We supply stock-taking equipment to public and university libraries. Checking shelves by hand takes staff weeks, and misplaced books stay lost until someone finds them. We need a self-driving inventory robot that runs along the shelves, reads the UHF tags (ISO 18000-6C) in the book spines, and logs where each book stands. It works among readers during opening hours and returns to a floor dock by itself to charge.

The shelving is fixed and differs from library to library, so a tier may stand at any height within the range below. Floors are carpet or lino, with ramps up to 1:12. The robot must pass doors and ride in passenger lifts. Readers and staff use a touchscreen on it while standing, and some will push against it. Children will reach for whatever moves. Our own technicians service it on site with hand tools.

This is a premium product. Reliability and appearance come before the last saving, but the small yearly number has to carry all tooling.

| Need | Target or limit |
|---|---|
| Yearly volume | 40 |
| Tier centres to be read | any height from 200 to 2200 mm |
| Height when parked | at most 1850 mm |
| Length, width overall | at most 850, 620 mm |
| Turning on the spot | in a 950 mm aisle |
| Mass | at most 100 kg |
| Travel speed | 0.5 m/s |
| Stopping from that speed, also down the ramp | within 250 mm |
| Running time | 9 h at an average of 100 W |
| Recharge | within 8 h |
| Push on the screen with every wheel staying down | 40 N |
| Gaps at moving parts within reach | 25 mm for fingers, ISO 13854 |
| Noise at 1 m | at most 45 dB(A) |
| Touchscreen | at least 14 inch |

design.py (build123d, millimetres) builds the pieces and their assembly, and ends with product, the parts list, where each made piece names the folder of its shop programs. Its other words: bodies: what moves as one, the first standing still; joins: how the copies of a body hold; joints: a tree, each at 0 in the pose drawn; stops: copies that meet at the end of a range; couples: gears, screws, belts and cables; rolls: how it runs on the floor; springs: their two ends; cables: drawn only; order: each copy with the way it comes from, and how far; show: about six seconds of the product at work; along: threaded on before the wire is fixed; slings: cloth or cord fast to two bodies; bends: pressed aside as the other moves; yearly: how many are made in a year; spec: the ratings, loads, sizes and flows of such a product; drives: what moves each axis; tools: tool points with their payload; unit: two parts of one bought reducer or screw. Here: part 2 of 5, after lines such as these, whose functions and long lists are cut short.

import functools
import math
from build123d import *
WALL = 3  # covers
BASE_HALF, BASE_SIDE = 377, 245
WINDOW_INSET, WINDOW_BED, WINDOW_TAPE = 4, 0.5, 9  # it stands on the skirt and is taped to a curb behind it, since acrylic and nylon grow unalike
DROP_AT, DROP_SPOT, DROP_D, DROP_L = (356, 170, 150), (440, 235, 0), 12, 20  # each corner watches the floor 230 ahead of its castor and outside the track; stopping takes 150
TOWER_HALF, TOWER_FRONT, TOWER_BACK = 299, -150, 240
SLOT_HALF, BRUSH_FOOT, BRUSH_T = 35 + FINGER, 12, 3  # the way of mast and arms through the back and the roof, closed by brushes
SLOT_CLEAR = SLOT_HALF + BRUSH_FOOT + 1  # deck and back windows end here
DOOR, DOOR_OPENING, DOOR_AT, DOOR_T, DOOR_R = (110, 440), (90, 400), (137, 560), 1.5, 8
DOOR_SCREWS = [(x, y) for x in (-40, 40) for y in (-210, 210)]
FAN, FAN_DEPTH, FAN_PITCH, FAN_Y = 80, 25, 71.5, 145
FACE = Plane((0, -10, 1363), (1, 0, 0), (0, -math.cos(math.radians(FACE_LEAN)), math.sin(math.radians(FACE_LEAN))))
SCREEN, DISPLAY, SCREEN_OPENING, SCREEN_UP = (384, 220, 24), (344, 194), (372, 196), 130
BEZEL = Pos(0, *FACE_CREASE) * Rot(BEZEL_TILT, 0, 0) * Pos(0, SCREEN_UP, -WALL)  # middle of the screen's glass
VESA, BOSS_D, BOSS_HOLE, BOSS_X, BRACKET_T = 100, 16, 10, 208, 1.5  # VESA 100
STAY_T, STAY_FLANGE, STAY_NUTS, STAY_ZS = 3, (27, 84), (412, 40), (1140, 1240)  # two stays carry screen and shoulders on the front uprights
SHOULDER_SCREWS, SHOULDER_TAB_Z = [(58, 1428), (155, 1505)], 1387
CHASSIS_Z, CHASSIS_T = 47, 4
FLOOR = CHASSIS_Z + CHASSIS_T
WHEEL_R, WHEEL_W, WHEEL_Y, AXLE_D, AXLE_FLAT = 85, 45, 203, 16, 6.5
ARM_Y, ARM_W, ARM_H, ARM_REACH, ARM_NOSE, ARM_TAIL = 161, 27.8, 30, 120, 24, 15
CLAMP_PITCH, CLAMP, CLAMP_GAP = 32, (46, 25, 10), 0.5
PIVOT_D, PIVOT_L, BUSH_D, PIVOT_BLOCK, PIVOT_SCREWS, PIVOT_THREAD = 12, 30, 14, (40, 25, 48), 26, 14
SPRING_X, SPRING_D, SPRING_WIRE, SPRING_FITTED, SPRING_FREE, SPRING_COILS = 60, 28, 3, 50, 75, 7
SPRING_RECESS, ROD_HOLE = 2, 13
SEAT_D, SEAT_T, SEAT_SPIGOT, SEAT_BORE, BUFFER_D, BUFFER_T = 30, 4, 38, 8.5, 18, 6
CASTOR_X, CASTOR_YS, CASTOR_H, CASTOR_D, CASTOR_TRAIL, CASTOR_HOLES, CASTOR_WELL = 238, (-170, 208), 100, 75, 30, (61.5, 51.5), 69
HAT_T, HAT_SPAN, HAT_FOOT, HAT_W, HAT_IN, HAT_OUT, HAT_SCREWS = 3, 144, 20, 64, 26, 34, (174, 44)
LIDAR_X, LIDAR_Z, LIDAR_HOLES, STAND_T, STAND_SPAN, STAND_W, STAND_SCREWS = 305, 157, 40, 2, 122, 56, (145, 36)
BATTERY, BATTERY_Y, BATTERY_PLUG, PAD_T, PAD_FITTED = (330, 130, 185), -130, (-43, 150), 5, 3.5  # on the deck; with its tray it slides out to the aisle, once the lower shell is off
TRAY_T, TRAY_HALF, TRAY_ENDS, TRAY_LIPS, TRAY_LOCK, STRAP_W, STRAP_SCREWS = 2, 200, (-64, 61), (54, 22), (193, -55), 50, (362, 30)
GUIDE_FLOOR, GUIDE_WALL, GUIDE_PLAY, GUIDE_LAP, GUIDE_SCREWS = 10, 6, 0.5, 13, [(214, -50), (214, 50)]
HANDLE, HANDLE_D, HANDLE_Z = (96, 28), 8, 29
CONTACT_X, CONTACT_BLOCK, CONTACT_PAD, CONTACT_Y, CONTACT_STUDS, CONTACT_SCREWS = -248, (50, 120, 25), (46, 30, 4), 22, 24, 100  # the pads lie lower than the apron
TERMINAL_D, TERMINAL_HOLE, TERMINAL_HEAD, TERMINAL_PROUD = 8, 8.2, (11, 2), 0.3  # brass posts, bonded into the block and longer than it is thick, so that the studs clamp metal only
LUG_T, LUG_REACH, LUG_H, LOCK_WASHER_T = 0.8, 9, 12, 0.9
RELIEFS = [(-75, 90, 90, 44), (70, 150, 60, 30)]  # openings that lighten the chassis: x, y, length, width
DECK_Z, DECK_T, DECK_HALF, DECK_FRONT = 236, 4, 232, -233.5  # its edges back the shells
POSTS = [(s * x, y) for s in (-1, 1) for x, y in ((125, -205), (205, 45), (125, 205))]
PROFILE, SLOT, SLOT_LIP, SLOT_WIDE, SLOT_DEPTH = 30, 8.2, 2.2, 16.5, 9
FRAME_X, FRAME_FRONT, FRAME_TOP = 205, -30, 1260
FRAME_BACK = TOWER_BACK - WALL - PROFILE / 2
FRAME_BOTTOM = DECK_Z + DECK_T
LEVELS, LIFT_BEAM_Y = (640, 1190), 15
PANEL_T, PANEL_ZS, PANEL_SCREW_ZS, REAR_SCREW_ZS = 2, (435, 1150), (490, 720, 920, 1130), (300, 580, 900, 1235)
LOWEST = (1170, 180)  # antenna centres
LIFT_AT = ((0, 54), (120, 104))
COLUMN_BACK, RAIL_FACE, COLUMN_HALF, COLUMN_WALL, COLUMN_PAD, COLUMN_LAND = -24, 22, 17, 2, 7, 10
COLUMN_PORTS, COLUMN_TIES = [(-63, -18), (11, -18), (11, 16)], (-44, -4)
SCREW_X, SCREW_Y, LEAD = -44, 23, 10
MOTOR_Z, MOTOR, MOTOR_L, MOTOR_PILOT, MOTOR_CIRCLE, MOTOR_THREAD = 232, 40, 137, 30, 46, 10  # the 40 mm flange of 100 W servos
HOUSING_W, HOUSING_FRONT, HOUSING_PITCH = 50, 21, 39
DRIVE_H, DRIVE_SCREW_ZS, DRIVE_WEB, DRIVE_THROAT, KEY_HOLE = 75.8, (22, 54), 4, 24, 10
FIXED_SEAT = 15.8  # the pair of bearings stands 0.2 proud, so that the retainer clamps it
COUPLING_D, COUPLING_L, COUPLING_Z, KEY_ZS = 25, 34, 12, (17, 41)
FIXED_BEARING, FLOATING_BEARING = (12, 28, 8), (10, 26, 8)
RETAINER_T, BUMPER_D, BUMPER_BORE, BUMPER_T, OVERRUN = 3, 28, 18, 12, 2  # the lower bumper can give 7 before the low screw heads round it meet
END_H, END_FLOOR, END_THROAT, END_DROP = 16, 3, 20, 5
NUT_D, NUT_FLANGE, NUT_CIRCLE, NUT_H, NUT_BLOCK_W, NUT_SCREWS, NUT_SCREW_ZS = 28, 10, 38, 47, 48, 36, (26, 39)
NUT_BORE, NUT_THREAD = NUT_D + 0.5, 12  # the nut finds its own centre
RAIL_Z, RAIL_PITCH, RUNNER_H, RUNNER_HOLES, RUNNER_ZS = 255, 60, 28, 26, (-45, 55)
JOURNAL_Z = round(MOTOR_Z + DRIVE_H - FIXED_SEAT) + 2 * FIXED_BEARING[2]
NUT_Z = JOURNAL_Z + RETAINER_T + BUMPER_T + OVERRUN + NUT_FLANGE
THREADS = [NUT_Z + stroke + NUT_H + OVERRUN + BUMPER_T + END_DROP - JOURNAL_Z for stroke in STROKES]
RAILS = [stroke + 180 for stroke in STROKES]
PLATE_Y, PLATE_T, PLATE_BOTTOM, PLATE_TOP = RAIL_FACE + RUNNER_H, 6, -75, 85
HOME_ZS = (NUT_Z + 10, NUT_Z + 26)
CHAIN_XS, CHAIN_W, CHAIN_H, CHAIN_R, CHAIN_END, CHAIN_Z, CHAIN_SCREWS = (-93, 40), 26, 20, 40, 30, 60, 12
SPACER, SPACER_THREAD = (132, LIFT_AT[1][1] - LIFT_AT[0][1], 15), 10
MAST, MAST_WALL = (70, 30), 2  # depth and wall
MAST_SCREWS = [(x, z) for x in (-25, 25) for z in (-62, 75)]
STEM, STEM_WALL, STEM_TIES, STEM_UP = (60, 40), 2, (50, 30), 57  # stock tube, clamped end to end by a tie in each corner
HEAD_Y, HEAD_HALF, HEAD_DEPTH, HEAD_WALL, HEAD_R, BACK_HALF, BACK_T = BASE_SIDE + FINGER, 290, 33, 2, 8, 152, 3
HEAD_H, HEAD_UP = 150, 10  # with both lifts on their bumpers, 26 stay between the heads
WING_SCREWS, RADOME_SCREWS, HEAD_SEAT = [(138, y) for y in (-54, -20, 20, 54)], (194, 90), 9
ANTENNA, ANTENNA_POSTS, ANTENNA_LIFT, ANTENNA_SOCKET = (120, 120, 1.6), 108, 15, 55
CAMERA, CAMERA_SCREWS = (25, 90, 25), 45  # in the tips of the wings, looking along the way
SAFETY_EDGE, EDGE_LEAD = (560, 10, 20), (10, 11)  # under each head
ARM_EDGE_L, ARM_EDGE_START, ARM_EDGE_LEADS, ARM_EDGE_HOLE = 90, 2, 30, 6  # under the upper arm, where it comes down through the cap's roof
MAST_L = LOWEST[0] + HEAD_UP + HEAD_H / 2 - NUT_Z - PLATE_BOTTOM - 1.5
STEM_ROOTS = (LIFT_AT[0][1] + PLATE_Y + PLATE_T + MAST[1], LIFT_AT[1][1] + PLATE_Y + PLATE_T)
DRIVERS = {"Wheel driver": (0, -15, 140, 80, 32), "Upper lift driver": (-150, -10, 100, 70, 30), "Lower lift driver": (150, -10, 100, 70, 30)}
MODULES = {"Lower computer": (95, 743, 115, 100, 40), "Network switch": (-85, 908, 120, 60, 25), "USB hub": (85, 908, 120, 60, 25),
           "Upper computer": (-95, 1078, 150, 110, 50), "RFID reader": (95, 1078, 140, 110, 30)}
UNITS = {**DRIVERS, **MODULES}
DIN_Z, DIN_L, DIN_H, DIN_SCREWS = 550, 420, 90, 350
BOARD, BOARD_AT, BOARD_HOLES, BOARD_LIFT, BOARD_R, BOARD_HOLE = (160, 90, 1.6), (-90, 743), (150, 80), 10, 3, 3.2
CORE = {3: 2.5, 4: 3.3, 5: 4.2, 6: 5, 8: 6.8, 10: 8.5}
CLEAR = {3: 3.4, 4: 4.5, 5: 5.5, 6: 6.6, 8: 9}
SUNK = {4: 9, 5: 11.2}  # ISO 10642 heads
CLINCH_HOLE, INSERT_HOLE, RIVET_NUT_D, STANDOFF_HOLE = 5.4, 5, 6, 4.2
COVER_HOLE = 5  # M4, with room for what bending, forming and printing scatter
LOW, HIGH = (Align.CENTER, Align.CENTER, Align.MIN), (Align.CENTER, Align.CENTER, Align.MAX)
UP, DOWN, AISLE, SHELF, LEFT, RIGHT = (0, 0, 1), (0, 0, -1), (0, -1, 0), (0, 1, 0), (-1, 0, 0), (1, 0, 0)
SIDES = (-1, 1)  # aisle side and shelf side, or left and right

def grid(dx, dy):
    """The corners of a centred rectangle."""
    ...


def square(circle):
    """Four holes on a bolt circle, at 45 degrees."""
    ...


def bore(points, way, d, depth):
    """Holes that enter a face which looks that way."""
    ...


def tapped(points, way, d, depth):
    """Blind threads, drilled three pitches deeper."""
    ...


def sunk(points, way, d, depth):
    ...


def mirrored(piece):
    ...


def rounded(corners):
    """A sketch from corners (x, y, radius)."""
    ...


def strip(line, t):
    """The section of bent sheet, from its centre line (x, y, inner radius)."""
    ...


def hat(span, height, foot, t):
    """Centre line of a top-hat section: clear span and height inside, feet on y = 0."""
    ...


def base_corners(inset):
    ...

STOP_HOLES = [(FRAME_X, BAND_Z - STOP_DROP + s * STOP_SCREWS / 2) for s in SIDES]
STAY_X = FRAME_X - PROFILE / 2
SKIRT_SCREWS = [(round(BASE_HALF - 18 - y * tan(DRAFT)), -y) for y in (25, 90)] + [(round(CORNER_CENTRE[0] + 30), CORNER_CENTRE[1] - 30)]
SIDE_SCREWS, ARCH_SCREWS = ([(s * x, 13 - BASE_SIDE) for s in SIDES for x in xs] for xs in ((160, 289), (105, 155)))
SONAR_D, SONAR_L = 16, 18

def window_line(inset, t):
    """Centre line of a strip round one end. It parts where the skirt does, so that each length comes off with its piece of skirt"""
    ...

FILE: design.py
GLASS = FACE.location * BEZEL
MOUNT = GLASS * Pos(0, 0, -SCREEN[2] - BRACKET_T)  # the back of the screen's bracket
STAY_PLANE = Plane(MOUNT * Plane.XZ.location)
STAY_LINE = [(STAY_X - STAY_T / 2, -230, 0), (STAY_X - STAY_T / 2, -STAY_T / 2, STAY_T), (STAY_X + STAY_FLANGE[0], -STAY_T / 2, 0)]


@functools.cache
def make_screen_stay_right():
    front, back, (low, high) = FRAME_FRONT - PROFILE / 2 + 1, LIFT_BEAM_Y - PROFILE / 2 - 2, SHOULDER_SCREWS
    tab = [(p.Y, p.Z, 0) for s, depth in ((1, -14), (1, 1), (-1, 1), (-1, -14)) for p in [(MOUNT * Pos(0, s * STAY_FLANGE[1] / 2, depth)).position]]
    outline = [(front, STAY_ZS[0] - 14, 5), (back, STAY_ZS[0] - 14, 5), (back, LEVELS[1] + PROFILE, 30), (low[0] + 12, low[1] - 22, 40), (high[0] + 14, high[1] - 18, 8), (high[0] + 14, high[1] + 13, 8),
               *tab, (FRAME_FRONT, FRAME_TOP + 50, 40), (front, FRAME_TOP, 20)]
    with BuildPart() as stay:
        extrude(STAY_PLANE * strip(STAY_LINE, STAY_T), amount=400, both=True)
        extrude(Plane.YZ * rounded(outline), amount=TOWER_HALF, mode=Mode.INTERSECT)
        extrude(Plane.YZ * rounded([(8, low[1] - 10, 8), (low[0] + 50, high[1] - 12, 5), (12, high[1] - 20, 8)]), amount=TOWER_HALF, mode=Mode.SUBTRACT)
        bore([(STAY_X, FRAME_FRONT, z) for z in STAY_ZS], RIGHT, CLEAR[5], STAY_T)
        bore([(STAY_X, y, z) for y, z in SHOULDER_SCREWS], RIGHT, CLEAR[5], STAY_T)  # room to set the shoulder on the shell
        with Locations(*[MOUNT * Pos(x, y) for x, y in grid(*STAY_NUTS)[2:]]):
            Cylinder(COVER_HOLE / 2, STAY_T, align=HIGH, mode=Mode.SUBTRACT)
    return stay.part


def make_screen_stay_left():
    return mirrored(make_screen_stay_right())


def make_service_door():
    with BuildPart() as door:
        with BuildSketch():
            RectangleRounded(*DOOR, DOOR_R)
            with Locations((0, FAN_Y), (0, -FAN_Y)):
                with GridLocations(1, 8, 1, 8):
                    SlotOverall(60, 5, mode=Mode.SUBTRACT)
            with Locations(*DOOR_SCREWS, *[(x, FAN_Y + y) for x, y in grid(FAN_PITCH, FAN_PITCH)]):
                Circle(CLEAR[4] / 2, mode=Mode.SUBTRACT)
        extrude(amount=DOOR_T)
    return door.part


# ======================================================================== Base
def module_holes(name):
    _, _, w, h, _ = UNITS[name]
    return grid(w + 12, h - 20) if h > 70 else [(s * (w / 2 + 6), 0) for s in SIDES]


def unit_holes(units):
    return [(x + u, y + v) for name, (x, y, *_) in units.items() for u, v in module_holes(name)]


CASTORS = [(s * CASTOR_X, y) for s in SIDES for y in CASTOR_YS]
HAT_HOLES = [(x + u, y + v - math.copysign(HAT_IN, y)) for x, y in CASTORS for u, v in grid(*HAT_SCREWS)]
DRIVER_HOLES = unit_holes(DRIVERS)
STAND_HOLES = [(s * LIDAR_X + v, u) for s in (-1, 1) for u, v in grid(*STAND_SCREWS)]
GUIDE_HOLES, LOCK_HOLES = ([(s * x, BATTERY_Y + y) for s in SIDES for x, y in holes] for holes in (GUIDE_SCREWS, [TRAY_LOCK]))
SKIRT_HOLES = [(sx * x, sy * y) for sx in (1, -1) for sy in (1, -1) for x, y in SKIRT_SCREWS] + SIDE_SCREWS + [(x, -y) for x, y in ARCH_SCREWS]
PIVOT_Y = ARM_Y - PIVOT_L / 2 - PIVOT_BLOCK[1] / 2
PIVOT_HOLES = [(u * PIVOT_SCREWS / 2 - ARM_REACH, s * PIVOT_Y) for s in (-1, 1) for u in (-1, 1)]
RODS = [(SPRING_X - ARM_REACH, s * ARM_Y) for s in (-1, 1)]
COLUMN_HOLES = [(x + u, y + v) for x, y in LIFT_AT for u, v in COLUMN_PORTS]
CONTACT_HOLES = [(CONTACT_X, s * CONTACT_SCREWS / 2) for s in (-1, 1)]
UPRIGHTS = [(s * FRAME_X, y) for y in (FRAME_FRONT, FRAME_BACK) for s in (-1, 1)]
STUDS = grid(CONTACT_STUDS, 2 * CONTACT_Y)


def make_chassis_plate():
    with BuildPart() as plate:
        with BuildSketch():
            add(rounded(base_corners(WALL + 1)))
            with Locations(*CASTORS):
                Circle(CASTOR_WELL, mode=Mode.SUBTRACT)
            with Locations(*grid(2 * CASTOR_X, 2 * BASE_SIDE)[::2]):  # the wells open to the edge
                Rectangle(50, 40, mode=Mode.SUBTRACT)
            with Locations((0, WHEEL_Y + 24), (0, -WHEEL_Y - 24)):
                RectangleRounded(2 * WHEEL_R + 10, 100, 6, mode=Mode.SUBTRACT)
                RectangleRounded(60, 168, 6, mode=Mode.SUBTRACT)  # under the axle clamps
            for x, y, w, h, _ in DRIVERS.values():  # air for the drivers
                with Locations((x, y + h / 2 - 10)):
                    RectangleRounded(w - 16, h + 35, 12, align=(Align.CENTER, Align.MAX), mode=Mode.SUBTRACT)
            with Locations((-LIDAR_X, 0), (LIDAR_X, 0)):
                RectangleRounded(STAND_W - 12, STAND_SPAN - 16, 12, mode=Mode.SUBTRACT)
            with Locations((CONTACT_X, 0)):
                RectangleRounded(CONTACT_STUDS + 20, 2 * CONTACT_Y + 22, 4, mode=Mode.SUBTRACT)
            for x, y, length, width in RELIEFS:
                with Locations((x, y)):
                    RectangleRounded(length, width, 12, mode=Mode.SUBTRACT)
            for d, holes in ((CLEAR[8], POSTS + RODS), (CLEAR[6], PIVOT_HOLES + COLUMN_HOLES + HAT_HOLES), (4, STAND_HOLES + SKIRT_HOLES + CONTACT_HOLES + DRIVER_HOLES)):
                with Locations(*holes):
                    Circle(d / 2, mode=Mode.SUBTRACT)
        extrude(amount=CHASSIS_T)
    return plate.part


HAT_LINE = hat(HAT_SPAN, CASTOR_H - FLOOR, HAT_FOOT, HAT_T)
STAND_LINE = hat(STAND_SPAN, LIDAR_Z - STAND_T - FLOOR, 17, STAND_T)
STRAP_LINE = hat(BATTERY[0] + 2, BATTERY[2] + PAD_FITTED, 22, TRAY_T)
TRAY_FRONT, TRAY_BACK = -BATTERY[1] / 2 - PAD_FITTED - TRAY_T / 2, BATTERY[1] / 2 + TRAY_T / 2
TRAY_LINE = [(TRAY_FRONT, TRAY_LIPS[0], 0), (TRAY_FRONT, TRAY_T / 2, TRAY_T), (TRAY_BACK, TRAY_T / 2, TRAY_T), (TRAY_BACK, TRAY_LIPS[1], 0)]
HANDLE_HOLES = [(s * HANDLE[0] / 2, 0) for s in SIDES]


def make_castor_bracket():
    """Its legs stand inboard of the castor, clear of the skirt's corner."""
    edge, tab = HAT_W / 2 - HAT_IN, CASTOR_HOLES[0] / 2 + 11
    right = [(HAT_SPAN, -HAT_IN - HAT_W / 2, 0), (HAT_SPAN, edge, 0), (tab + 18, edge, 5), (tab, HAT_OUT, 6)]
    with BuildPart() as bracket:
        extrude(Plane.XZ * strip(HAT_LINE, HAT_T), amount=HAT_W, both=True)
        extrude(rounded(right + [(-x, y, r) for x, y, r in right[::-1]]), amount=CASTOR_H, mode=Mode.INTERSECT)
        with Locations(*grid(*CASTOR_HOLES)):
            Hole(CLEAR[8] / 2)
        with Locations(*[(x, y - HAT_IN) for x, y in grid(*HAT_SCREWS)]):
            Hole(CLEAR[6] / 2)
    return bracket.part


def make_lidar_stand():
    with BuildPart() as stand:
        extrude(Plane.XZ * strip(STAND_LINE, STAND_T), amount=STAND_W / 2, both=True)
        with Locations(*grid(LIDAR_HOLES, LIDAR_HOLES)):
            Hole(CLEAR[3] / 2)
        with Locations(*grid(*STAND_SCREWS)):
            Hole(COVER_HOLE / 2)
    return stand.part


def make_battery_tray():
    with BuildPart() as tray:
        extrude(Plane.YZ * strip(TRAY_LINE, TRAY_T), amount=TRAY_HALF, both=True)
        with BuildSketch():  # flat ends, which run in the guides
            with Locations((0, TRAY_ENDS[0])):
                RectangleRounded(2 * TRAY_HALF, TRAY_ENDS[1] - TRAY_ENDS[0], 5, align=(Align.CENTER, Align.MIN))
            Rectangle(BATTERY[0] + 10, 2 * BATTERY[1])
            RectangleRounded(BATTERY[0] - 60, BATTERY[1] - 50, 15, mode=Mode.SUBTRACT)
        extrude(amount=TRAY_LIPS[0], mode=Mode.INTERSECT)
        with Locations(*grid(*STRAP_SCREWS)):
            Hole(CLINCH_HOLE / 2)
        with Locations(*[(s * TRAY_LOCK[0], TRAY_LOCK[1]) for s in SIDES]):
            Hole(COVER_HOLE / 2)
        bore([(x, TRAY_FRONT - TRAY_T / 2, HANDLE_Z) for x, _ in HANDLE_HOLES], AISLE, CLEAR[4], TRAY_T)
    return tray.part


@functools.cache
def make_tray_guide_right():
    """The tray is led in at the front, runs under a lip, and stops at the far end over the hole for its screw."""
    inner, wall, top = TRAY_HALF - GUIDE_LAP, TRAY_HALF + GUIDE_PLAY, GUIDE_FLOOR + TRAY_T + GUIDE_PLAY
    front, lip, outer = TRAY_ENDS[0] - 6, TRAY_LOCK[1] + 15, GUIDE_SCREWS[0][0] + 7
    section = [(inner, 0), (outer, 0), (outer, DECK_T), (wall + GUIDE_WALL, DECK_T), (wall + GUIDE_WALL, top + WALL), (wall - GUIDE_WALL, top + WALL), (wall - GUIDE_WALL, GUIDE_FLOOR), (inner, GUIDE_FLOOR)]
    way = [(front, GUIDE_FLOOR - 3), (front + 8, GUIDE_FLOOR), (TRAY_ENDS[1], GUIDE_FLOOR), (TRAY_ENDS[1], top), (lip + 10, top), (lip, top + 2), (lip, top + WALL), (front, top + WALL)]
    with BuildPart() as guide:
        extrude(Plane.XZ.offset(-front) * rounded([(x, z, 0) for x, z in section]), amount=front - TRAY_ENDS[1] - GUIDE_WALL)
        extrude(Plane.YZ * rounded([(y, z, 0) for y, z in way]), amount=wall, mode=Mode.SUBTRACT)
        extrude(Plane.XY.offset(GUIDE_FLOOR - 3) * rounded([(wall, front, 0), (wall + GUIDE_WALL - 1.5, front, 0), (wall, front + 20, 0)]), amount=top, mode=Mode.SUBTRACT)
        bore([(x, y, GUIDE_FLOOR) for x, y in (*GUIDE_SCREWS, TRAY_LOCK)], UP, COVER_HOLE, GUIDE_FLOOR)
    return guide.part


def make_tray_guide_left():
    return mirrored(make_tray_guide_right())


def make_battery_strap():
    with BuildPart() as strap:
        extrude(Plane.XZ * strip(STRAP_LINE, TRAY_T), amount=STRAP_W / 2, both=True)
        with Locations(*grid(*STRAP_SCREWS)):
            Hole(COVER_HOLE / 2)
    return strap.part


def make_battery_pad():
    with BuildPart() as pad:
        with BuildSketch():
            RectangleRounded(BATTERY[0] - 30, STRAP_W - 6, 3)
            with Locations(*HANDLE_HOLES):
                Circle(5, mode=Mode.SUBTRACT)
        extrude(amount=PAD_T)
    return pad.part


SADDLE_X, SADDLE_Z = ARM_REACH - ARM_NOSE - 7, CLAMP_GAP - AXLE_FLAT


def arm_outline():
    with BuildSketch() as outline:
        add(rounded([(-ARM_TAIL, -ARM_H / 2, 3), (SADDLE_X, -ARM_H / 2, 0), (SADDLE_X, SADDLE_Z, 7), (ARM_REACH + ARM_NOSE, SADDLE_Z, 0),
                     (ARM_REACH + ARM_NOSE, ARM_H / 2, 2), (-ARM_TAIL, ARM_H / 2, 3)]))
        with Locations((ARM_REACH, -ARM_H / 2)):
            SlotCenterToCenter(ARM_H, AXLE_D, rotation=90, mode=Mode.SUBTRACT)  # saddle for the motor's axle
    return outline.sketch


def make_swing_arm():
    with BuildPart() as arm:
        extrude(Plane.XZ * arm_outline(), amount=ARM_W / 2, both=True)
        bore([(0, ARM_W / 2, 0)], SHELF, BUSH_D, ARM_W)
        chamfer([e for e in arm.edges().filter_by(GeomType.CIRCLE) if abs(e.radius - BUSH_D / 2) < 0.01 and e.is_closed], 0.3)
        bore([(SPRING_X, 0, ARM_H / 2)], UP, ROD_HOLE, ARM_H)
        bore([(SPRING_X, 0, ARM_H / 2)], UP, SPRING_D + 4, SPRING_RECESS)
        bore([(ARM_REACH + s * CLAMP_PITCH / 2, 0, ARM_H / 2) for s in (-1, 1)], UP, 6, ARM_H)
    return arm.part


def make_axle_clamp():
    with BuildPart() as clamp:
        Box(*CLAMP, align=HIGH)
        with GridLocations(CLAMP_PITCH, 1, 2, 1):
            Hole(CLEAR[6] / 2)
    return clamp.part


def make_pivot_block():
    with BuildPart() as block:
        Box(*PIVOT_BLOCK, align=LOW)
        bore([(0, PIVOT_BLOCK[1] / 2, WHEEL_R - FLOOR)], SHELF, 10, PIVOT_BLOCK[1])
        tapped([(s * PIVOT_SCREWS / 2, 0, 0) for s in (-1, 1)], DOWN, 6, PIVOT_THREAD)
    return block.part


def make_spring_seat():
    with BuildPart() as spring_seat:
        Cylinder(SEAT_D / 2, SEAT_T, align=LOW)
        Cylinder(BUFFER_D / 2, SEAT_SPIGOT, align=HIGH)
        chamfer(spring_seat.edges().group_by(Axis.Z)[0], 0.5)
        Hole(SEAT_BORE / 2)
    return spring_seat.part


def make_wheel_spring():
    with BuildPart() as spring:
        Cylinder(SPRING_D / 2, SPRING_FITTED, align=LOW)
        Hole(SPRING_D / 2 - SPRING_WIRE)
    return spring.part


def make_arm_buffer():
    with BuildPart() as buffer:
        Cylinder(BUFFER_D / 2, BUFFER_T, align=LOW)
        Hole(8.2 / 2)
    return buffer.part


def make_contact_block():
    with BuildPart() as block:
        Box(*CONTACT_BLOCK, align=HIGH)
        with Locations(*STUDS):
            Hole(TERMINAL_HOLE / 2)
        with GridLocations(1, CONTACT_SCREWS, 1, 2):
            Hole(CLEAR[4] / 2)
    return block.part


def make_contact_post():
    """z = 0 is the underside of its head; its foot stands on the pad."""
    with BuildPart() as post:
        Cylinder(TERMINAL_HEAD[0] / 2, TERMINAL_HEAD[1], align=LOW)
        Cylinder(TERMINAL_D / 2, CONTACT_BLOCK[2] + TERMINAL_PROUD, align=HIGH)
        chamfer(post.edges().group_by(Axis.Z)[0], 0.3)
        Hole(CLEAR[4] / 2)
    return post.part


def make_charging_contact():
    with BuildPart() as pad:
        with BuildSketch():
            RectangleRounded(*CONTACT_PAD[:2], 4)
        extrude(amount=CONTACT_PAD[2])
        sunk([(s * CONTACT_STUDS / 2, 0, 0) for s in (-1, 1)], DOWN, 4, CONTACT_PAD[2])
    return pad.part


def make_deck():
    back, mouth, front, rear = TOWER_BACK - WALL - 0.5, SLOT_CLEAR, LIFT_AT[0][1] + COLUMN_BACK - 4, POSTS[2][1] - PROFILE / 2 - 2
    with BuildPart() as deck:
        with BuildSketch():
            add(rounded([(DECK_HALF, DECK_FRONT, 12), (DECK_HALF, back, 5), (mouth, back, 5), (mouth, rear, 5), (160, rear, 8), (160, front, 8),
                         (-115, front, 8), (-115, rear, 8), (-mouth, rear, 5), (-mouth, back, 5), (-DECK_HALF, back, 5), (-DECK_HALF, DECK_FRONT, 12)]))
            with Locations((0, -92)):  # air, cables, and a hand's way to the drivers
                RectangleRounded(BATTERY[0], 180, 15, mode=Mode.SUBTRACT)
            for d, holes in ((CLEAR[8], POSTS + UPRIGHTS), (CLINCH_HOLE, GUIDE_HOLES + LOCK_HOLES)):
                with Locations(*holes):
                    Circle(d / 2, mode=Mode.SUBTRACT)
        extrude(amount=DECK_T)
    return deck.part


# ======================================================================== Tower frame
def profile_section():
    face, mouth, wide, floor = PROFILE / 2, SLOT / 2, SLOT_WIDE / 2, PROFILE / 2 - SLOT_DEPTH
    half = [(mouth, face + 1), (mouth, face - SLOT_LIP), (wide, face - SLOT_LIP), (wide, floor + 4), (wide - 4, floor)]
    with BuildSketch() as section:
        RectangleRounded(PROFILE, PROFILE, 2)
        with PolarLocations(0, 4):
            Polygon(*[(-x, y) for x, y in half], *half[::-1], align=None, mode=Mode.SUBTRACT)
        with GridLocations(PROFILE - 7, PROFILE - 7, 2, 2):
            Circle(1.7, mode=Mode.SUBTRACT)
        Circle(CORE[8] / 2, mode=Mode.SUBTRACT)
    return section.sketch


PROFILE_THREAD, TIE_SINK = 18, {8: 14, 5: 10}
POST_L, UPRIGHT_L, SIDE_BEAM_L, LIFT_BEAM_L = DECK_Z - FLOOR, FRAME_TOP - FRAME_BOTTOM, FRAME_BACK - FRAME_FRONT - PROFILE, 2 * FRAME_X - PROFILE
UPRIGHT_TIES = [z - FRAME_BOTTOM for z in LEVELS]
SIDE_BEAM_TIES = [LIFT_BEAM_Y - FRAME_FRONT - PROFILE / 2]
LIFT_BEAM_TIES = [LIFT_BEAM_L / 2 + x + u for x, _ in LIFT_AT for u in COLUMN_TIES]


def profile(length, both_ends, ties=(), d=8):
    """A length of frame profile with tapped ends, and cross holes whose screw heads lie on the slot's floor."""
    with BuildPart() as bar:
        extrude(profile_section(), amount=length)
        bore([(0, 0, 0)], DOWN, 8, PROFILE_THREAD)
        if both_ends:
            bore([(0, 0, length)], UP, 8, PROFILE_THREAD)
        if ties:
            bore([(0, -PROFILE / 2, z) for z in ties], AISLE, CLEAR[d], PROFILE)
            bore([(0, -PROFILE / 2, z) for z in ties], AISLE, TIE_SINK[d], SLOT_DEPTH)
    return bar.part


def make_deck_post():
    return profile(POST_L, True)


def make_upright():
    return profile(UPRIGHT_L, False, UPRIGHT_TIES)


def make_side_beam():
    return profile(SIDE_BEAM_L, True, SIDE_BEAM_TIES)


def make_lift_beam():
    return profile(LIFT_BEAM_L, True, LIFT_BEAM_TIES, 5)


COLUMN_LEFT = SCREW_X - HOUSING_W / 2
SPACER_X = COLUMN_LEFT + SPACER[0] / 2


def make_column_spacer():
    with BuildPart() as spacer:
        with Locations((SPACER_X, 0, 0)):
            Box(*SPACER, align=(Align.CENTER, Align.MAX, Align.CENTER))
        bore([(x, 0, 0) for x in COLUMN_TIES], SHELF, CLEAR[5], SPACER[1])
        tapped([(CHAIN_XS[1] + s * CHAIN_SCREWS / 2, 0, 0) for s in (-1, 1)], SHELF, 5, SPACER_THREAD)
    return spacer.part


PANEL_HOLES = [(s * FRAME_X, z) for z in PANEL_SCREW_ZS for s in (-1, 1)]
PANEL_WINDOWS = [(x, z, w - 16, h - 20) for x, z, w, h, _ in MODULES.values()] + [(*BOARD_AT, BOARD[0] - 30, BOARD[1] - 20)]  # air for the backs of the units
MODULE_HOLES = unit_holes(MODULES) + [(s * DIN_SCREWS / 2, DIN_Z) for s in SIDES]
BOARD_POSTS = [(BOARD_AT[0] + x, BOARD_AT[1] + z) for x, z in grid(*BOARD_HOLES)]
PANEL_OPENINGS = [(0, z, 356, 30) for z in (465, 635, 820, 965)]  # cables and air


def make_electrics_panel():
    with BuildPart() as panel:
        with BuildSketch():
            with Locations((0, PANEL_ZS[0])):
                RectangleRounded(2 * FRAME_X + PROFILE, PANEL_ZS[1] - PANEL_ZS[0], 6, align=(Align.CENTER, Align.MIN))
            for x, z, w, h in PANEL_OPENINGS:
                with Locations((x, z)):
                    SlotOverall(w, h, mode=Mode.SUBTRACT)
            for x, z, w, h in PANEL_WINDOWS:
                with Locations((x, z)):
                    RectangleRounded(w, h, 8, mode=Mode.SUBTRACT)
            for d, holes in ((CLEAR[5], PANEL_HOLES + STOP_HOLES), (CLINCH_HOLE, MODULE_HOLES), (STANDOFF_HOLE, BOARD_POSTS)):
                with Locations(*holes):
                    Circle(d / 2, mode=Mode.SUBTRACT)
        extrude(amount=PANEL_T)
    return panel.part


PLUGS = {-1: ("24 V", "drop 3", "home 1", "stop", "CAN", "battery", "home 2", "dock", "drop 1"),
         1: ("drop 4", "sonar 1", "sonar 2", "sonar 6", "fan 2", "fan 1", "sonar 5", "sonar 3", "sonar 4", "drop 2")}  # along the board's lower and upper edge
PLUG_SPAN = 120
MICRO_FITS, PEG_HOLE, PEG_INSET = ("24 V", "home 1", "stop", "home 2"), 3, 4.6  # Micro-Fit 3.0 sockets, each with a peg in the board


def plug_at(name):
    """A socket of the control board: its x, and its edge."""
    side = 1 if name in PLUGS[1] else -1
    return PLUG_SPAN * (PLUGS[side].index(name) / (len(PLUGS[side]) - 1) - 0.5), side


def make_control_board():
    with BuildPart() as board:
        with BuildSketch():
            RectangleRounded(*BOARD[:2], BOARD_R)
            with Locations(*grid(*BOARD_HOLES)):
                Circle(BOARD_HOLE / 2, mode=Mode.SUBTRACT)
            with Locations(*[(x, side * (BOARD[1] / 2 - PEG_INSET)) for x, side in map(plug_at, MICRO_FITS)]):
                Circle(PEG_HOLE / 2, mode=Mode.SUBTRACT)
        extrude(amount=BOARD[2])
    return board.part


# ======================================================================== Lifts
HOUSING_XS = (-HOUSING_PITCH / 2, HOUSING_PITCH / 2)
HOME_Y = -COLUMN_PAD / 2


def column_section():
    """A closed extrusion with lands for the threads, and three screw ports."""
    left, half, wall, pad = COLUMN_LEFT, COLUMN_HALF, COLUMN_WALL, COLUMN_PAD
    with BuildSketch() as rooms:
        with Locations((left + wall, COLUMN_BACK + wall)):
            Rectangle(-left - wall, -COLUMN_BACK - 2 * wall, align=Align.MIN)
        with Locations((0, COLUMN_BACK + wall)):
            Rectangle(2 * (half - wall), RAIL_FACE - COLUMN_BACK - 2 * wall, align=(Align.CENTER, Align.MIN))
        with Locations(*COLUMN_PORTS):
            Rectangle(9, 9, mode=Mode.SUBTRACT)
        with Locations((left + 5, 0)):  # this one takes the home sensor's screws too
            Rectangle(13, 2 * pad, mode=Mode.SUBTRACT)
        with Locations((SCREW_X + HOUSING_XS[1], 0), *[(x, COLUMN_BACK) for x in COLUMN_TIES], (0, RAIL_FACE)):
            Rectangle(COLUMN_LAND, 2 * pad, mode=Mode.SUBTRACT)
    with BuildSketch() as section:
        add(rounded([(left, COLUMN_BACK, 1), (half, COLUMN_BACK, 1), (half, RAIL_FACE, 1), (-half, RAIL_FACE, 1), (-half, 0, 0), (left, 0, 0)]))
        add(rooms.sketch, mode=Mode.SUBTRACT)
        with Locations(*COLUMN_PORTS):
            Circle(CORE[6] / 2, mode=Mode.SUBTRACT)
    return section.sketch


def rail_holes(lift):
    count = (RAILS[lift] - 12) // RAIL_PITCH + 1
    return [RAILS[lift] / 2 + RAIL_PITCH * (k - (count - 1) / 2) for k in range(count)]


def end_z(lift):
    return JOURNAL_Z + THREADS[lift] - END_DROP


def housing_screws(lift):
    return [(SCREW_X + x, z) for z in (*[MOTOR_Z + z for z in DRIVE_SCREW_ZS], end_z(lift) + END_H / 2) for x in HOUSING_XS]


def column(lift):
    with BuildPart() as bar:
        extrude(column_section(), amount=RAIL_Z + RAILS[lift] - FLOOR)
        bore([(x, y, 0) for x, y in COLUMN_PORTS], DOWN, 6, PROFILE_THREAD)
        bore([(0, RAIL_FACE, RAIL_Z + z - FLOOR) for z in rail_holes(lift)], SHELF, 4, COLUMN_PAD)
        bore([(x, 0, z - FLOOR) for x, z in housing_screws(lift)], SHELF, 5, COLUMN_PAD)
        bore([(x, COLUMN_BACK, z - FLOOR) for x in COLUMN_TIES for z in LEVELS], AISLE, 5, COLUMN_PAD)
        bore([(COLUMN_LEFT, HOME_Y, z - FLOOR) for z in HOME_ZS], LEFT, 3, 11.5)
    return bar.part


def make_upper_column():
    return column(0)


def make_lower_column():
    return column(1)


def make_drive_block():
    """Takes the servo from below, the fixed bearings from above, and the coupling between them."""
    with BuildPart() as block:
        with Locations((0, -SCREW_Y, 0)):
            Box(HOUSING_W, SCREW_Y + HOUSING_FRONT, DRIVE_H, align=(Align.CENTER, Align.MIN, Align.MIN))
        bore([(0, 0, DRIVE_H)], UP, DRIVE_THROAT, DRIVE_H)
        bore([(0, 0, DRIVE_H)], UP, FIXED_BEARING[1], FIXED_SEAT)
        bore([(0, 0, 0)], DOWN, MOTOR_PILOT, DRIVE_H - FIXED_SEAT - DRIVE_WEB)
        chamfer([e for e in block.edges().filter_by(GeomType.CIRCLE) if abs(e.center().Z - DRIVE_H / 2) > DRIVE_H / 2 - 0.1], 0.5)
        tapped([(x, y, 0) for x, y in square(MOTOR_CIRCLE)], DOWN, 4, MOTOR_THREAD)
        tapped([(x, y, DRIVE_H) for x, y in square(MOTOR_CIRCLE)], UP, 4, MOTOR_THREAD)
        bore([(x, HOUSING_FRONT, z) for x in HOUSING_XS for z in DRIVE_SCREW_ZS], SHELF, CLEAR[5], SCREW_Y + HOUSING_FRONT)
        bore([(0, HOUSING_FRONT, z) for z in KEY_ZS], SHELF, KEY_HOLE, HOUSING_FRONT)  # for the coupling's key
    return block.part


def make_bearing_retainer():
    with BuildPart() as retainer:
        with BuildSketch():
            RectangleRounded(2 * HOUSING_FRONT + 2, 2 * HOUSING_FRONT + 2, 4)
            Circle(DRIVE_THROAT / 2 - 1, mode=Mode.SUBTRACT)
            with Locations(*square(MOTOR_CIRCLE)):
                Circle(CLEAR[4] / 2, mode=Mode.SUBTRACT)
        extrude(amount=RETAINER_T)
    return retainer.part

def make_end_block():
    with BuildPart() as block:
        with Locations((0, -SCREW_Y, 0)):
            Box(HOUSING_W, SCREW_Y + HOUSING_FRONT, END_H, align=(Align.CENTER, Align.MIN, Align.MIN))
        bore([(0, 0, END_H)], UP, FLOATING_BEARING[1], END_H - END_FLOOR)
        chamfer(block.edges().filter_by(GeomType.CIRCLE).sort_by(Axis.Z)[-1], 0.5)
        bore([(0, 0, END_H)], UP, END_THROAT, END_H)
        bore([(x, HOUSING_FRONT, END_H / 2) for x in HOUSING_XS], SHELF, CLEAR[5], SCREW_Y + HOUSING_FRONT)
    return block.part


def make_lift_bumper():
    with BuildPart() as bumper:
        Cylinder(BUMPER_D / 2, BUMPER_T, align=LOW)
        Hole(BUMPER_BORE / 2)
    return bumper.part


NUT_BLOCK_HOLES = [(s * NUT_SCREWS / 2, z) for s in (-1, 1) for z in NUT_SCREW_ZS]
RUNNER_SCREWS = [(x, z + dz) for z in RUNNER_ZS for x, dz in grid(RUNNER_HOLES, RUNNER_HOLES)]
CHAIN_SCREW_Z = CHAIN_Z - CHAIN_END / 2


def make_nut_block():
    with BuildPart() as block:
        with Locations((0, PLATE_Y - SCREW_Y, 0)):
            Box(NUT_BLOCK_W, NUT_BLOCK_W - 1, NUT_H, align=(Align.CENTER, Align.MAX, Align.MIN))
        bore([(0, 0, 0)], DOWN, NUT_BORE, NUT_H)
        chamfer(block.edges().filter_by(GeomType.CIRCLE).sort_by(Axis.Z)[0], 0.5)
        tapped([(x, y, 0) for x, y in square(NUT_CIRCLE)], DOWN, 5, NUT_THREAD)
        tapped([(x, PLATE_Y - SCREW_Y, z) for x, z in NUT_BLOCK_HOLES], SHELF, 5, NUT_THREAD)
    return block.part


STEM_ROOT = (-LIFT_AT[1][0], LOWEST[1] + STEM_UP - NUT_Z)  # the lower arm on its plate
LEADS_UP = 75  # over the arm, the head's leads lie on the plate, tied to it where they pass the guard
TIE_EYES = [(STEM_ROOT[0] + x, STEM_ROOT[1] + LEADS_UP + s * 12) for x in (SLOT_HALF - 3, SLOT_HALF + 17) for s in SIDES]


def carriage(lift, outline):
    """z = 0 is the side toward the shelf."""
    with BuildPart() as plate:
        extrude(rounded(outline), amount=PLATE_T)
        sunk([(x, z, 0) for x, z in RUNNER_SCREWS], DOWN, 4, PLATE_T)
        sunk([(SCREW_X + x, z, 0) for x, z in NUT_BLOCK_HOLES], DOWN, 5, PLATE_T)
        bore([(CHAIN_XS[lift] + s * CHAIN_SCREWS / 2, CHAIN_SCREW_Z, 0) for s in (-1, 1)], DOWN, 5, PLATE_T)
        if lift:
            bore([(STEM_ROOT[0] + x, STEM_ROOT[1] + z, 0) for x, z in grid(*STEM_TIES)], DOWN, 5, PLATE_T)
            bore([(x, z, 0) for x, z in TIE_EYES], DOWN, 6, PLATE_T)
        else:
            bore([(x, z, 0) for x, z in MAST_SCREWS], DOWN, 5, PLATE_T)
    return plate.part


def make_upper_carriage_plate():
    half, tab = MAST[0] / 2, CHAIN_XS[0] - CHAIN_W / 2 - 2
    return carriage(0, [(-half, PLATE_BOTTOM, 4), (half, PLATE_BOTTOM, 4), (half, PLATE_TOP, 4), (-half, PLATE_TOP, 4), (tab, CHAIN_Z, 4), (tab, CHAIN_Z - CHAIN_END, 4),
                        (COLUMN_LEFT - 3, 10, 10)])


def make_lower_carriage_plate():
    (x, z), tab = STEM_ROOT, CHAIN_XS[1] + CHAIN_W / 2 + 2
    return carriage(1, [(x - 33, z - 23, 4), (-30, z - 23, 10), (22, PLATE_BOTTOM, 10), (22, 10, 10), (tab, CHAIN_Z - CHAIN_END, 4), (tab, CHAIN_Z, 4), (22, PLATE_TOP, 6),
                        (COLUMN_LEFT - 3, PLATE_TOP - 25, 6), (COLUMN_LEFT - 3, z + 50, 20), (x - 33, z + 23, 4)])


# ======================================================================== Mast, arms and antenna heads
MAST_STEM_Z = LOWEST[0] + STEM_UP - NUT_Z - PLATE_BOTTOM
MAST_INLET_Z, CABLE_HOLE, ACCESS_HOLE = 200, 18, 12
MAST_FOOT = [(x, MAST[1] / 2, z - PLATE_BOTTOM) for x, z in MAST_SCREWS]
MAST_HEAD = [(x, -MAST[1] / 2, MAST_STEM_Z + z) for x, z in grid(*STEM_TIES)]


def make_mast():
    with BuildPart() as mast:
        with BuildSketch():
            RectangleRounded(*MAST, MAST_WALL + 0.5)
            RectangleRounded(MAST[0] - 2 * MAST_WALL, MAST[1] - 2 * MAST_WALL, 0.5, mode=Mode.SUBTRACT)
        extrude(amount=MAST_L)
        for points, way in ((MAST_FOOT, SHELF), (MAST_HEAD, AISLE)):  # the screws bear inside the far wall
            bore(points, way, CLEAR[5], MAST[1])
            bore(points, way, ACCESS_HOLE, MAST_WALL)
        bore([(0, MAST[1] / 2, MAST_STEM_Z)], SHELF, CABLE_HOLE, MAST_WALL)
        bore([(-MAST[0] / 2, 0, MAST_INLET_Z)], LEFT, CABLE_HOLE, MAST_WALL)
    return mast.part


STEM_INLET = 22
ARM_EDGE_AT = ARM_EDGE_START + ARM_EDGE_L / 2
ARM_EDGE_HOLES = [(0, -STEM[1] / 2, ARM_EDGE_AT + s * ARM_EDGE_LEADS / 2) for s in SIDES]


def stem(lift):
    """z runs from the root to the head, y is up."""
    with BuildPart() as arm:
        with BuildSketch():
            RectangleRounded(*STEM, STEM_WALL + 0.5)
            RectangleRounded(STEM[0] - 2 * STEM_WALL, STEM[1] - 2 * STEM_WALL, 0.5, mode=Mode.SUBTRACT)
        extrude(amount=HEAD_Y - STEM_ROOTS[lift])
        if lift:
            bore([(0, STEM[1] / 2, STEM_INLET)], SHELF, CABLE_HOLE, STEM_WALL)
        else:
            bore(ARM_EDGE_HOLES, AISLE, ARM_EDGE_HOLE, STEM_WALL)
    return arm.part


def make_upper_arm():
    return stem(0)


def make_lower_arm():
    return stem(1)


# The pieces of a head are drawn about its middle, z toward the shelf
WING_HOLES = [(s * x, y) for s in (1, -1) for x, y in WING_SCREWS]
POST_HOLES = [(x, y - HEAD_UP) for x, y in grid(ANTENNA_POSTS, ANTENNA_POSTS)]
TIE_HOLES = [(x, y + STEM_UP - HEAD_UP) for x, y in grid(*STEM_TIES)]
TONGUE = (22, 124)


def make_antenna_back():
    with BuildPart() as back:
        with BuildSketch():
            RectangleRounded(2 * BACK_HALF, HEAD_H, HEAD_R)
            for d, holes in ((CLINCH_HOLE, WING_HOLES + grid(*RADOME_SCREWS)), (CLEAR[5], TIE_HOLES), (CLEAR[3], POST_HOLES), (CABLE_HOLE + 6, [(0, STEM_UP - HEAD_UP)])):
                with Locations(*holes):
                    Circle(d / 2, mode=Mode.SUBTRACT)
        extrude(amount=BACK_T)
    return back.part


def make_radome():
    high, floor = HEAD_DEPTH - BACK_T, HEAD_SEAT - BACK_T
    with BuildPart() as radome:
        with BuildSketch():
            RectangleRounded(2 * BACK_HALF, HEAD_H, HEAD_R)
        extrude(amount=high)
        offset(amount=-HEAD_WALL, openings=radome.faces().sort_by(Axis.Z)[0])
        with Locations((-BACK_HALF, 0, 0), (BACK_HALF, 0, 0)):  # open to the wings
            Box(4 * HEAD_WALL, TONGUE[1] + 2, high - 2 * HEAD_WALL, align=LOW, mode=Mode.SUBTRACT)
        with Locations((EDGE_LEAD[0], -HEAD_H / 2, 0)):  # for the safety edge's lead
            Box(5, 4 * HEAD_WALL, EDGE_LEAD[1], align=LOW, mode=Mode.SUBTRACT)
        with Locations(*grid(*RADOME_SCREWS)):  # screw wells
            Cylinder(6.5, high - 1, align=LOW)
        bore([(x, y, high) for x, y in grid(*RADOME_SCREWS)], UP, 9, high - floor)
        bore([(x, y, high) for x, y in grid(*RADOME_SCREWS)], UP, COVER_HOLE, high)
    return radome.part


CAMERA_AT = Plane((HEAD_HALF - CAMERA[2], 0, HEAD_DEPTH / 2), DOWN, RIGHT).location
CAMERA_HOLES = [(0, s * CAMERA_SCREWS / 2) for s in SIDES]


def make_camera_wing():
    root = BACK_HALF + 1
    outline = rounded([(root, -HEAD_H / 2, HEAD_R), (HEAD_HALF, -HEAD_H / 2, WALL), (HEAD_HALF, HEAD_H / 2, WALL), (root, HEAD_H / 2, HEAD_R)])
    with BuildPart() as wing:
        extrude(outline, amount=HEAD_DEPTH)
        with BuildSketch(Plane.XY.offset(HEAD_WALL)):
            add(outline)
            offset(amount=-HEAD_WALL)
        extrude(amount=HEAD_DEPTH - 2 * HEAD_WALL, mode=Mode.SUBTRACT)
        with Locations((root, 0, HEAD_SEAT)):  # way for the lead and the driver
            Box(4 * HEAD_WALL, CAMERA_SCREWS + 20, HEAD_DEPTH - HEAD_SEAT - 2 * HEAD_WALL, align=LOW, mode=Mode.SUBTRACT)
        tongue = [(root - TONGUE[0], BACK_T), (root, BACK_T), (root, 1), (root + 20, 1), (root + HEAD_WALL, HEAD_SEAT), (root - TONGUE[0], HEAD_SEAT)]
        extrude(Plane.XZ * rounded([(x, z, 0) for x, z in tongue]), amount=TONGUE[1] / 2, both=True)  # it lies on the back plate
        bore([(x, y, HEAD_SEAT) for x, y in WING_SCREWS], UP, CLEAR[4], HEAD_SEAT - BACK_T)
        with Locations(CAMERA_AT):  # camera seat
            Box(HEAD_DEPTH - HEAD_WALL, CAMERA[1], HEAD_WALL, align=HIGH)
        with BuildSketch(Plane(CAMERA_AT)):
            RectangleRounded(CAMERA[0] + 1, CAMERA[1] + 1, 5)
        extrude(amount=CAMERA[2], mode=Mode.SUBTRACT)
        with BuildSketch(Plane(CAMERA_AT)):
            RectangleRounded(12, 18, 3)  # for the camera's plug
            with Locations(*CAMERA_HOLES):
                Circle(CLEAR[3] / 2)
        extrude(amount=-HEAD_WALL, mode=Mode.SUBTRACT)
    return wing.part


# ======================================================================== Bought parts
def turned(outline):
    """A round part from its half section (r, z)."""
    with BuildPart() as part:
        with BuildSketch(Plane.XZ):
            Polygon(*outline, align=None)
        revolve(axis=Axis.Z)
    return part.part


def ring(bore_d, d, z0, z1):
    return turned([(bore_d / 2, z0), (d / 2, z0), (d / 2, z1), (bore_d / 2, z1)])


CAP_HEADS = {3: (5.5, 3, 2.5), 4: (7, 4, 3), 5: (8.5, 5, 4), 6: (10, 6, 5), 8: (13, 8, 6)}  # diameter, height, key
BUTTON_HEADS = {3: (5.7, 1.65, 2), 4: (7.6, 2.2, 2.5), 5: (9.5, 2.75, 3)}
NUTS = {("ISO4032", 4): (7, 3.2), ("ISO4032", 5): (8, 4.7),
        ("ISO4032", 6): (10, 5.2), ("ISO4032", 8): (13, 6.8), ("ISO10511", 4): (7, 5), ("ISO10511", 5): (8, 6.2), ("ISO10511", 6): (10, 7), ("ISO10511", 8): (13, 9.2)}


@functools.cache
def make_fastener(name):
    kind, size = name.split()
    d, _, length = size[1:].partition("x")
    d, length = int(d), float(length or 0)
    tip = [(d / 2, 0.6 - length), (d / 2 - 0.6, -length), (0, -length)]
    if (kind, d) in NUTS:
        flats, high = NUTS[kind, d]
        with BuildPart() as nut:
            with BuildSketch():
                RegularPolygon(flats / 2, 6, major_radius=False)
            extrude(amount=NUTS["ISO4032", d][1])
            Cylinder(0.46 * flats, high, align=LOW)
            Hole(d / 2)
        return nut.part
    if kind == "CLINCH":
        return turned([(d / 2, -0.9), (CLINCH_HOLE / 2, -0.9), (CLINCH_HOLE / 2, 0), (3.95, 0), (3.95, 2), (d / 2, 2)])
    if kind == "INSERT":
        return ring(d, INSERT_HOLE, -length, 0)
    if kind == "STANDOFF":
        return ring(d, STANDOFF_HOLE, 0, length)
    if kind == "ROD":
        return turned([(0, 0), (d / 2, 0), *tip])
    if kind == "ISO4762":
        head, top, key = CAP_HEADS[d]
        outline = [(0, top), (0.45 * head, top), (head / 2, 0.9 * top), (head / 2, 0), (d / 2, 0)]
    elif kind == "ISO7380":
        head, top, key = BUTTON_HEADS[d]
        outline = [(0, top), (0.24 * head, top), (0.42 * head, 0.55 * top), (head / 2, 0.15 * top), (head / 2, 0), (d / 2, 0)]
    else:
        head, top, key = SUNK[d], 0, BUTTON_HEADS[d][2]
        outline = [(0, 0), (head / 2, 0), (d / 2, (d - head) / 2)]
    with BuildPart() as screw:
        add(turned(outline + tip))
        with BuildSketch(Plane.XY.offset(top)):
            RegularPolygon(key / 2, 6, major_radius=False)
        extrude(amount=-0.55 * (top or d * 0.8), mode=Mode.SUBTRACT)
    return screw.part


def make_slot_nut():
    """z = 0 is the profile's face; x lies across the slot. Its sprung ball bears on the slot's floor."""
    half = [(3.9, -0.4), (3.9, -SLOT_LIP), (5.5, -SLOT_LIP), (5.5, -5.5), (3.2, -7.8)]
    with BuildPart() as nut:
        extrude(Plane.XZ.offset(-6) * rounded([(x, z, 0) for x, z in half] + [(-x, z, 0) for x, z in half[::-1]]), amount=16)
        with Locations((0, -6.5, 1.75 - SLOT_DEPTH)):
            Sphere(1.75)
        Hole(2.5)
    return nut.part


def make_hammer_nut():
    with BuildPart() as nut:
        add(turned([(2.5, -0.4), (3.9, -0.4), (3.9, -SLOT_LIP), (8, -SLOT_LIP), (8, -4.8), (6, -6.8), (2.5, -6.8)]))
        Box(20, 7.8, 20, mode=Mode.INTERSECT)
    return nut.part


def make_rivet_nut():
    return turned([(2, 0.5), (3.6, 0.5), (3.6, 0), (RIVET_NUT_D / 2, 0), (RIVET_NUT_D / 2, -9), (2, -9)])


def make_patch_post():
    with BuildPart() as post:
        with BuildSketch():
            RegularPolygon(5.5 / 2, 6, major_radius=False)
            Circle(1.5, mode=Mode.SUBTRACT)
        extrude(amount=ANTENNA_LIFT)
    return post.part


AXLE_END, AXLE_COLLAR = ARM_Y - PIVOT_L / 2 - WHEEL_Y, ARM_Y + ARM_W / 2 - WHEEL_Y
RIM_R = 67.5


def make_hub_stator():
    """z points out of the robot; the axle is hollow for the lead, with a flat underneath. The brake lies inside the winding, and closes on the outer cover."""
    with BuildPart() as stator:
        add(turned([(4, AXLE_END), (AXLE_D / 2 - 0.52, AXLE_END), (AXLE_D / 2 - 0.02, AXLE_END + 0.5), (AXLE_D / 2 - 0.02, AXLE_COLLAR), (11, AXLE_COLLAR), (11, -23), (8.5, -23), (8.5, -3),
                    (38, -3), (38, -13), (56, -13), (56, 13), (38, 13), (38, 17.7), (22, 17.7), (22, 3), (8.5, 3), (8.5, 20), (0, 20), (0, AXLE_END + 6), (4, AXLE_END + 6)]))
        with Locations((0, -AXLE_FLAT, AXLE_COLLAR)):
            Box(AXLE_D, 5, 40, align=(Align.CENTER, Align.MAX, Align.MAX), mode=Mode.SUBTRACT)
    return stator.part


def make_hub_rotor():
    side = WHEEL_W / 2
    return turned([(8.55, -side), (RIM_R - 6, -side), (RIM_R, 2 - side), (RIM_R, side - 2), (RIM_R - 6, side), (30, side + 3), (22, side + 5), (0, side + 5), (0, 20.3), (8.55, 20.3), (8.55, 10),
                   (19, 10), (19, 18), (56.6, 18), (56.6, -18), (19, -18), (19, -10), (8.55, -10)])


def make_hub_tyre():
    with BuildPart() as tyre:
        with BuildSketch(Plane.XZ):
            add(rounded([(RIM_R, -WHEEL_W / 2, 0), (WHEEL_R, -WHEEL_W / 2, 10), (WHEEL_R, WHEEL_W / 2, 10), (RIM_R, WHEEL_W / 2, 0)]))
            with Locations((WHEEL_R, -7), (WHEEL_R, 7)):
                Rectangle(4, 2.5, mode=Mode.SUBTRACT)
        revolve(axis=Axis.Z)
    return tyre.part


def make_pivot_screw():
    with BuildPart() as screw:
        add(turned([(0, PIVOT_L + 8), (9, PIVOT_L + 8), (9, PIVOT_L), (PIVOT_D / 2 - 0.02, PIVOT_L), (PIVOT_D / 2 - 0.02, 0), (3.95, 0), (3.95, -3), (5, -3), (5, -15), (4, -16), (0, -16)]))
        with BuildSketch(Plane.XY.offset(PIVOT_L + 8)):
            RegularPolygon(3, 6, major_radius=False)
        extrude(amount=-4.9, mode=Mode.SUBTRACT)
    return screw.part


def make_pivot_bush():
    return turned([(PIVOT_D / 2 + 0.02, 1), (10, 1), (10, 0), (BUSH_D / 2, 0), (BUSH_D / 2, -10.2), (BUSH_D / 2 - 0.45, -11), (PIVOT_D / 2 + 0.02, -11)])


CASTOR_AXLE = Pos(-CASTOR_TRAIL, 0, CASTOR_D / 2 - CASTOR_H) * Rot(90, 0, 0)


def make_castor_plate():
    with BuildPart() as plate:
        with BuildSketch():
            RectangleRounded(77, 67, 6)
            with Locations(*grid(*CASTOR_HOLES)):
                Circle(8.2 / 2, mode=Mode.SUBTRACT)
        extrude(amount=-2.5)
        add(turned([(0, -2.5), (18, -2.5), (23, -6.9), (5, -6.9), (5, -14.1), (7.4, -14.1), (4.8, -16.6), (0, -16.6)]))  # upper race and king pin
    return plate.part


def make_castor_fork():
    top = -11.5
    with BuildPart() as fork:
        with BuildSketch(Plane.XZ):
            with Locations((-CASTOR_TRAIL, CASTOR_D / 2 - CASTOR_H)):
                Circle(10.4)
            with Locations((0, top - 4.5)):
                Rectangle(50, 9)
            make_hull()
        extrude(amount=18.5, both=True)
        with Locations((0, 0, top - 2.5)):
            Box(CASTOR_H, 32, CASTOR_H, align=HIGH, mode=Mode.SUBTRACT)
        with Locations((0, 0, top)):
            Cone(25, 23, 4.5, align=LOW)  # lower race
        Cylinder(5.1, 30, mode=Mode.SUBTRACT)
        with Locations(CASTOR_AXLE):
            Cylinder(4, 40)
        for side in (-1, 1):  # axle bolt and nut
            with BuildSketch(Plane(CASTOR_AXLE).offset(side * 18.5)):
                RegularPolygon(6.4, 6, major_radius=False)
            extrude(amount=side * 5)
    return fork.part


def make_castor_wheel():
    r = CASTOR_D / 2
    half = [(4.1, 15.8, 0), (9, 15.8, 0), (9, 5, 0), (25, 5, 0), (25, 11, 0), (29, 12.5, 0), (r, 12.5, 4)]
    with BuildPart() as wheel:
        revolve(Plane.XZ * rounded([(x, -z, k) for x, z, k in half] + half[::-1]), Axis.Z)
    return wheel.part


def make_battery():
    with BuildPart() as battery:
        Box(*BATTERY, align=LOW)
        fillet(battery.edges(), 4)
        with Locations((-BATTERY[0] / 2, *BATTERY_PLUG)):  # keyed plug
            Box(18, 16, 36, align=(Align.MAX, Align.CENTER, Align.CENTER))
    return battery.part


def make_tray_handle():
    half, high = HANDLE[0] / 2, HANDLE[1] - HANDLE_D / 2
    with BuildPart() as handle:
        with BuildLine(Plane.XZ):
            FilletPolyline((-half, 0), (-half, high), (half, high), (half, 0), radius=HANDLE_D + 2)
        with BuildSketch():
            with Locations((-half, 0)):
                Circle(HANDLE_D / 2)
        sweep()
        bore([(x, y, 0) for x, y in HANDLE_HOLES], DOWN, 4, 10)
    return handle.part


def make_cable_lug():
    """Its barrel stands up beside the nut."""
    with BuildPart() as lug:
        with BuildSketch():
            SlotCenterPoint((-LUG_REACH / 2, 0), (0, 0), 8)
            Circle(4.3 / 2, mode=Mode.SUBTRACT)
        extrude(amount=LUG_T)
        with Locations((-LUG_REACH, 0, 0)):
            Cylinder(2.1, LUG_H, align=LOW)
    return lug.part


def make_lock_washer():
    with BuildPart() as washer:
        add(ring(4.1, 7.6, 0, LOCK_WASHER_T))
        Box(4, 0.3, 3, align=(Align.MIN, Align.CENTER, Align.CENTER), mode=Mode.SUBTRACT)
    return washer.part


def make_lidar():
    with BuildPart() as lidar:
        with BuildSketch():
            RectangleRounded(50, 50, 4)
        extrude(amount=35)
        add(turned([(0, 35), (22, 35), (20, 60), (21.5, 60), (21.5, 68), (19, 70), (0, 70)]))
        bore([(x, y, 0) for x, y in grid(LIDAR_HOLES, LIDAR_HOLES)], DOWN, 3, 6)
    return lidar.part


def make_window_tape():
    with BuildPart() as tape:
        extrude(strip(window_line(WINDOW_INSET + WALL, WINDOW_BED), WINDOW_BED), amount=WINDOW_TAPE)
    return tape.part


def make_straight_tape(length):
    with BuildPart() as tape:
        Box(length, WINDOW_TAPE, WINDOW_BED, align=(Align.CENTER, Align.MIN, Align.MAX))
    return tape.part


def make_sonar():
    return ring(0, SONAR_D, -SONAR_L, 0)


def make_drop_sensor():
    return ring(0, DROP_D, -DROP_L, 0)
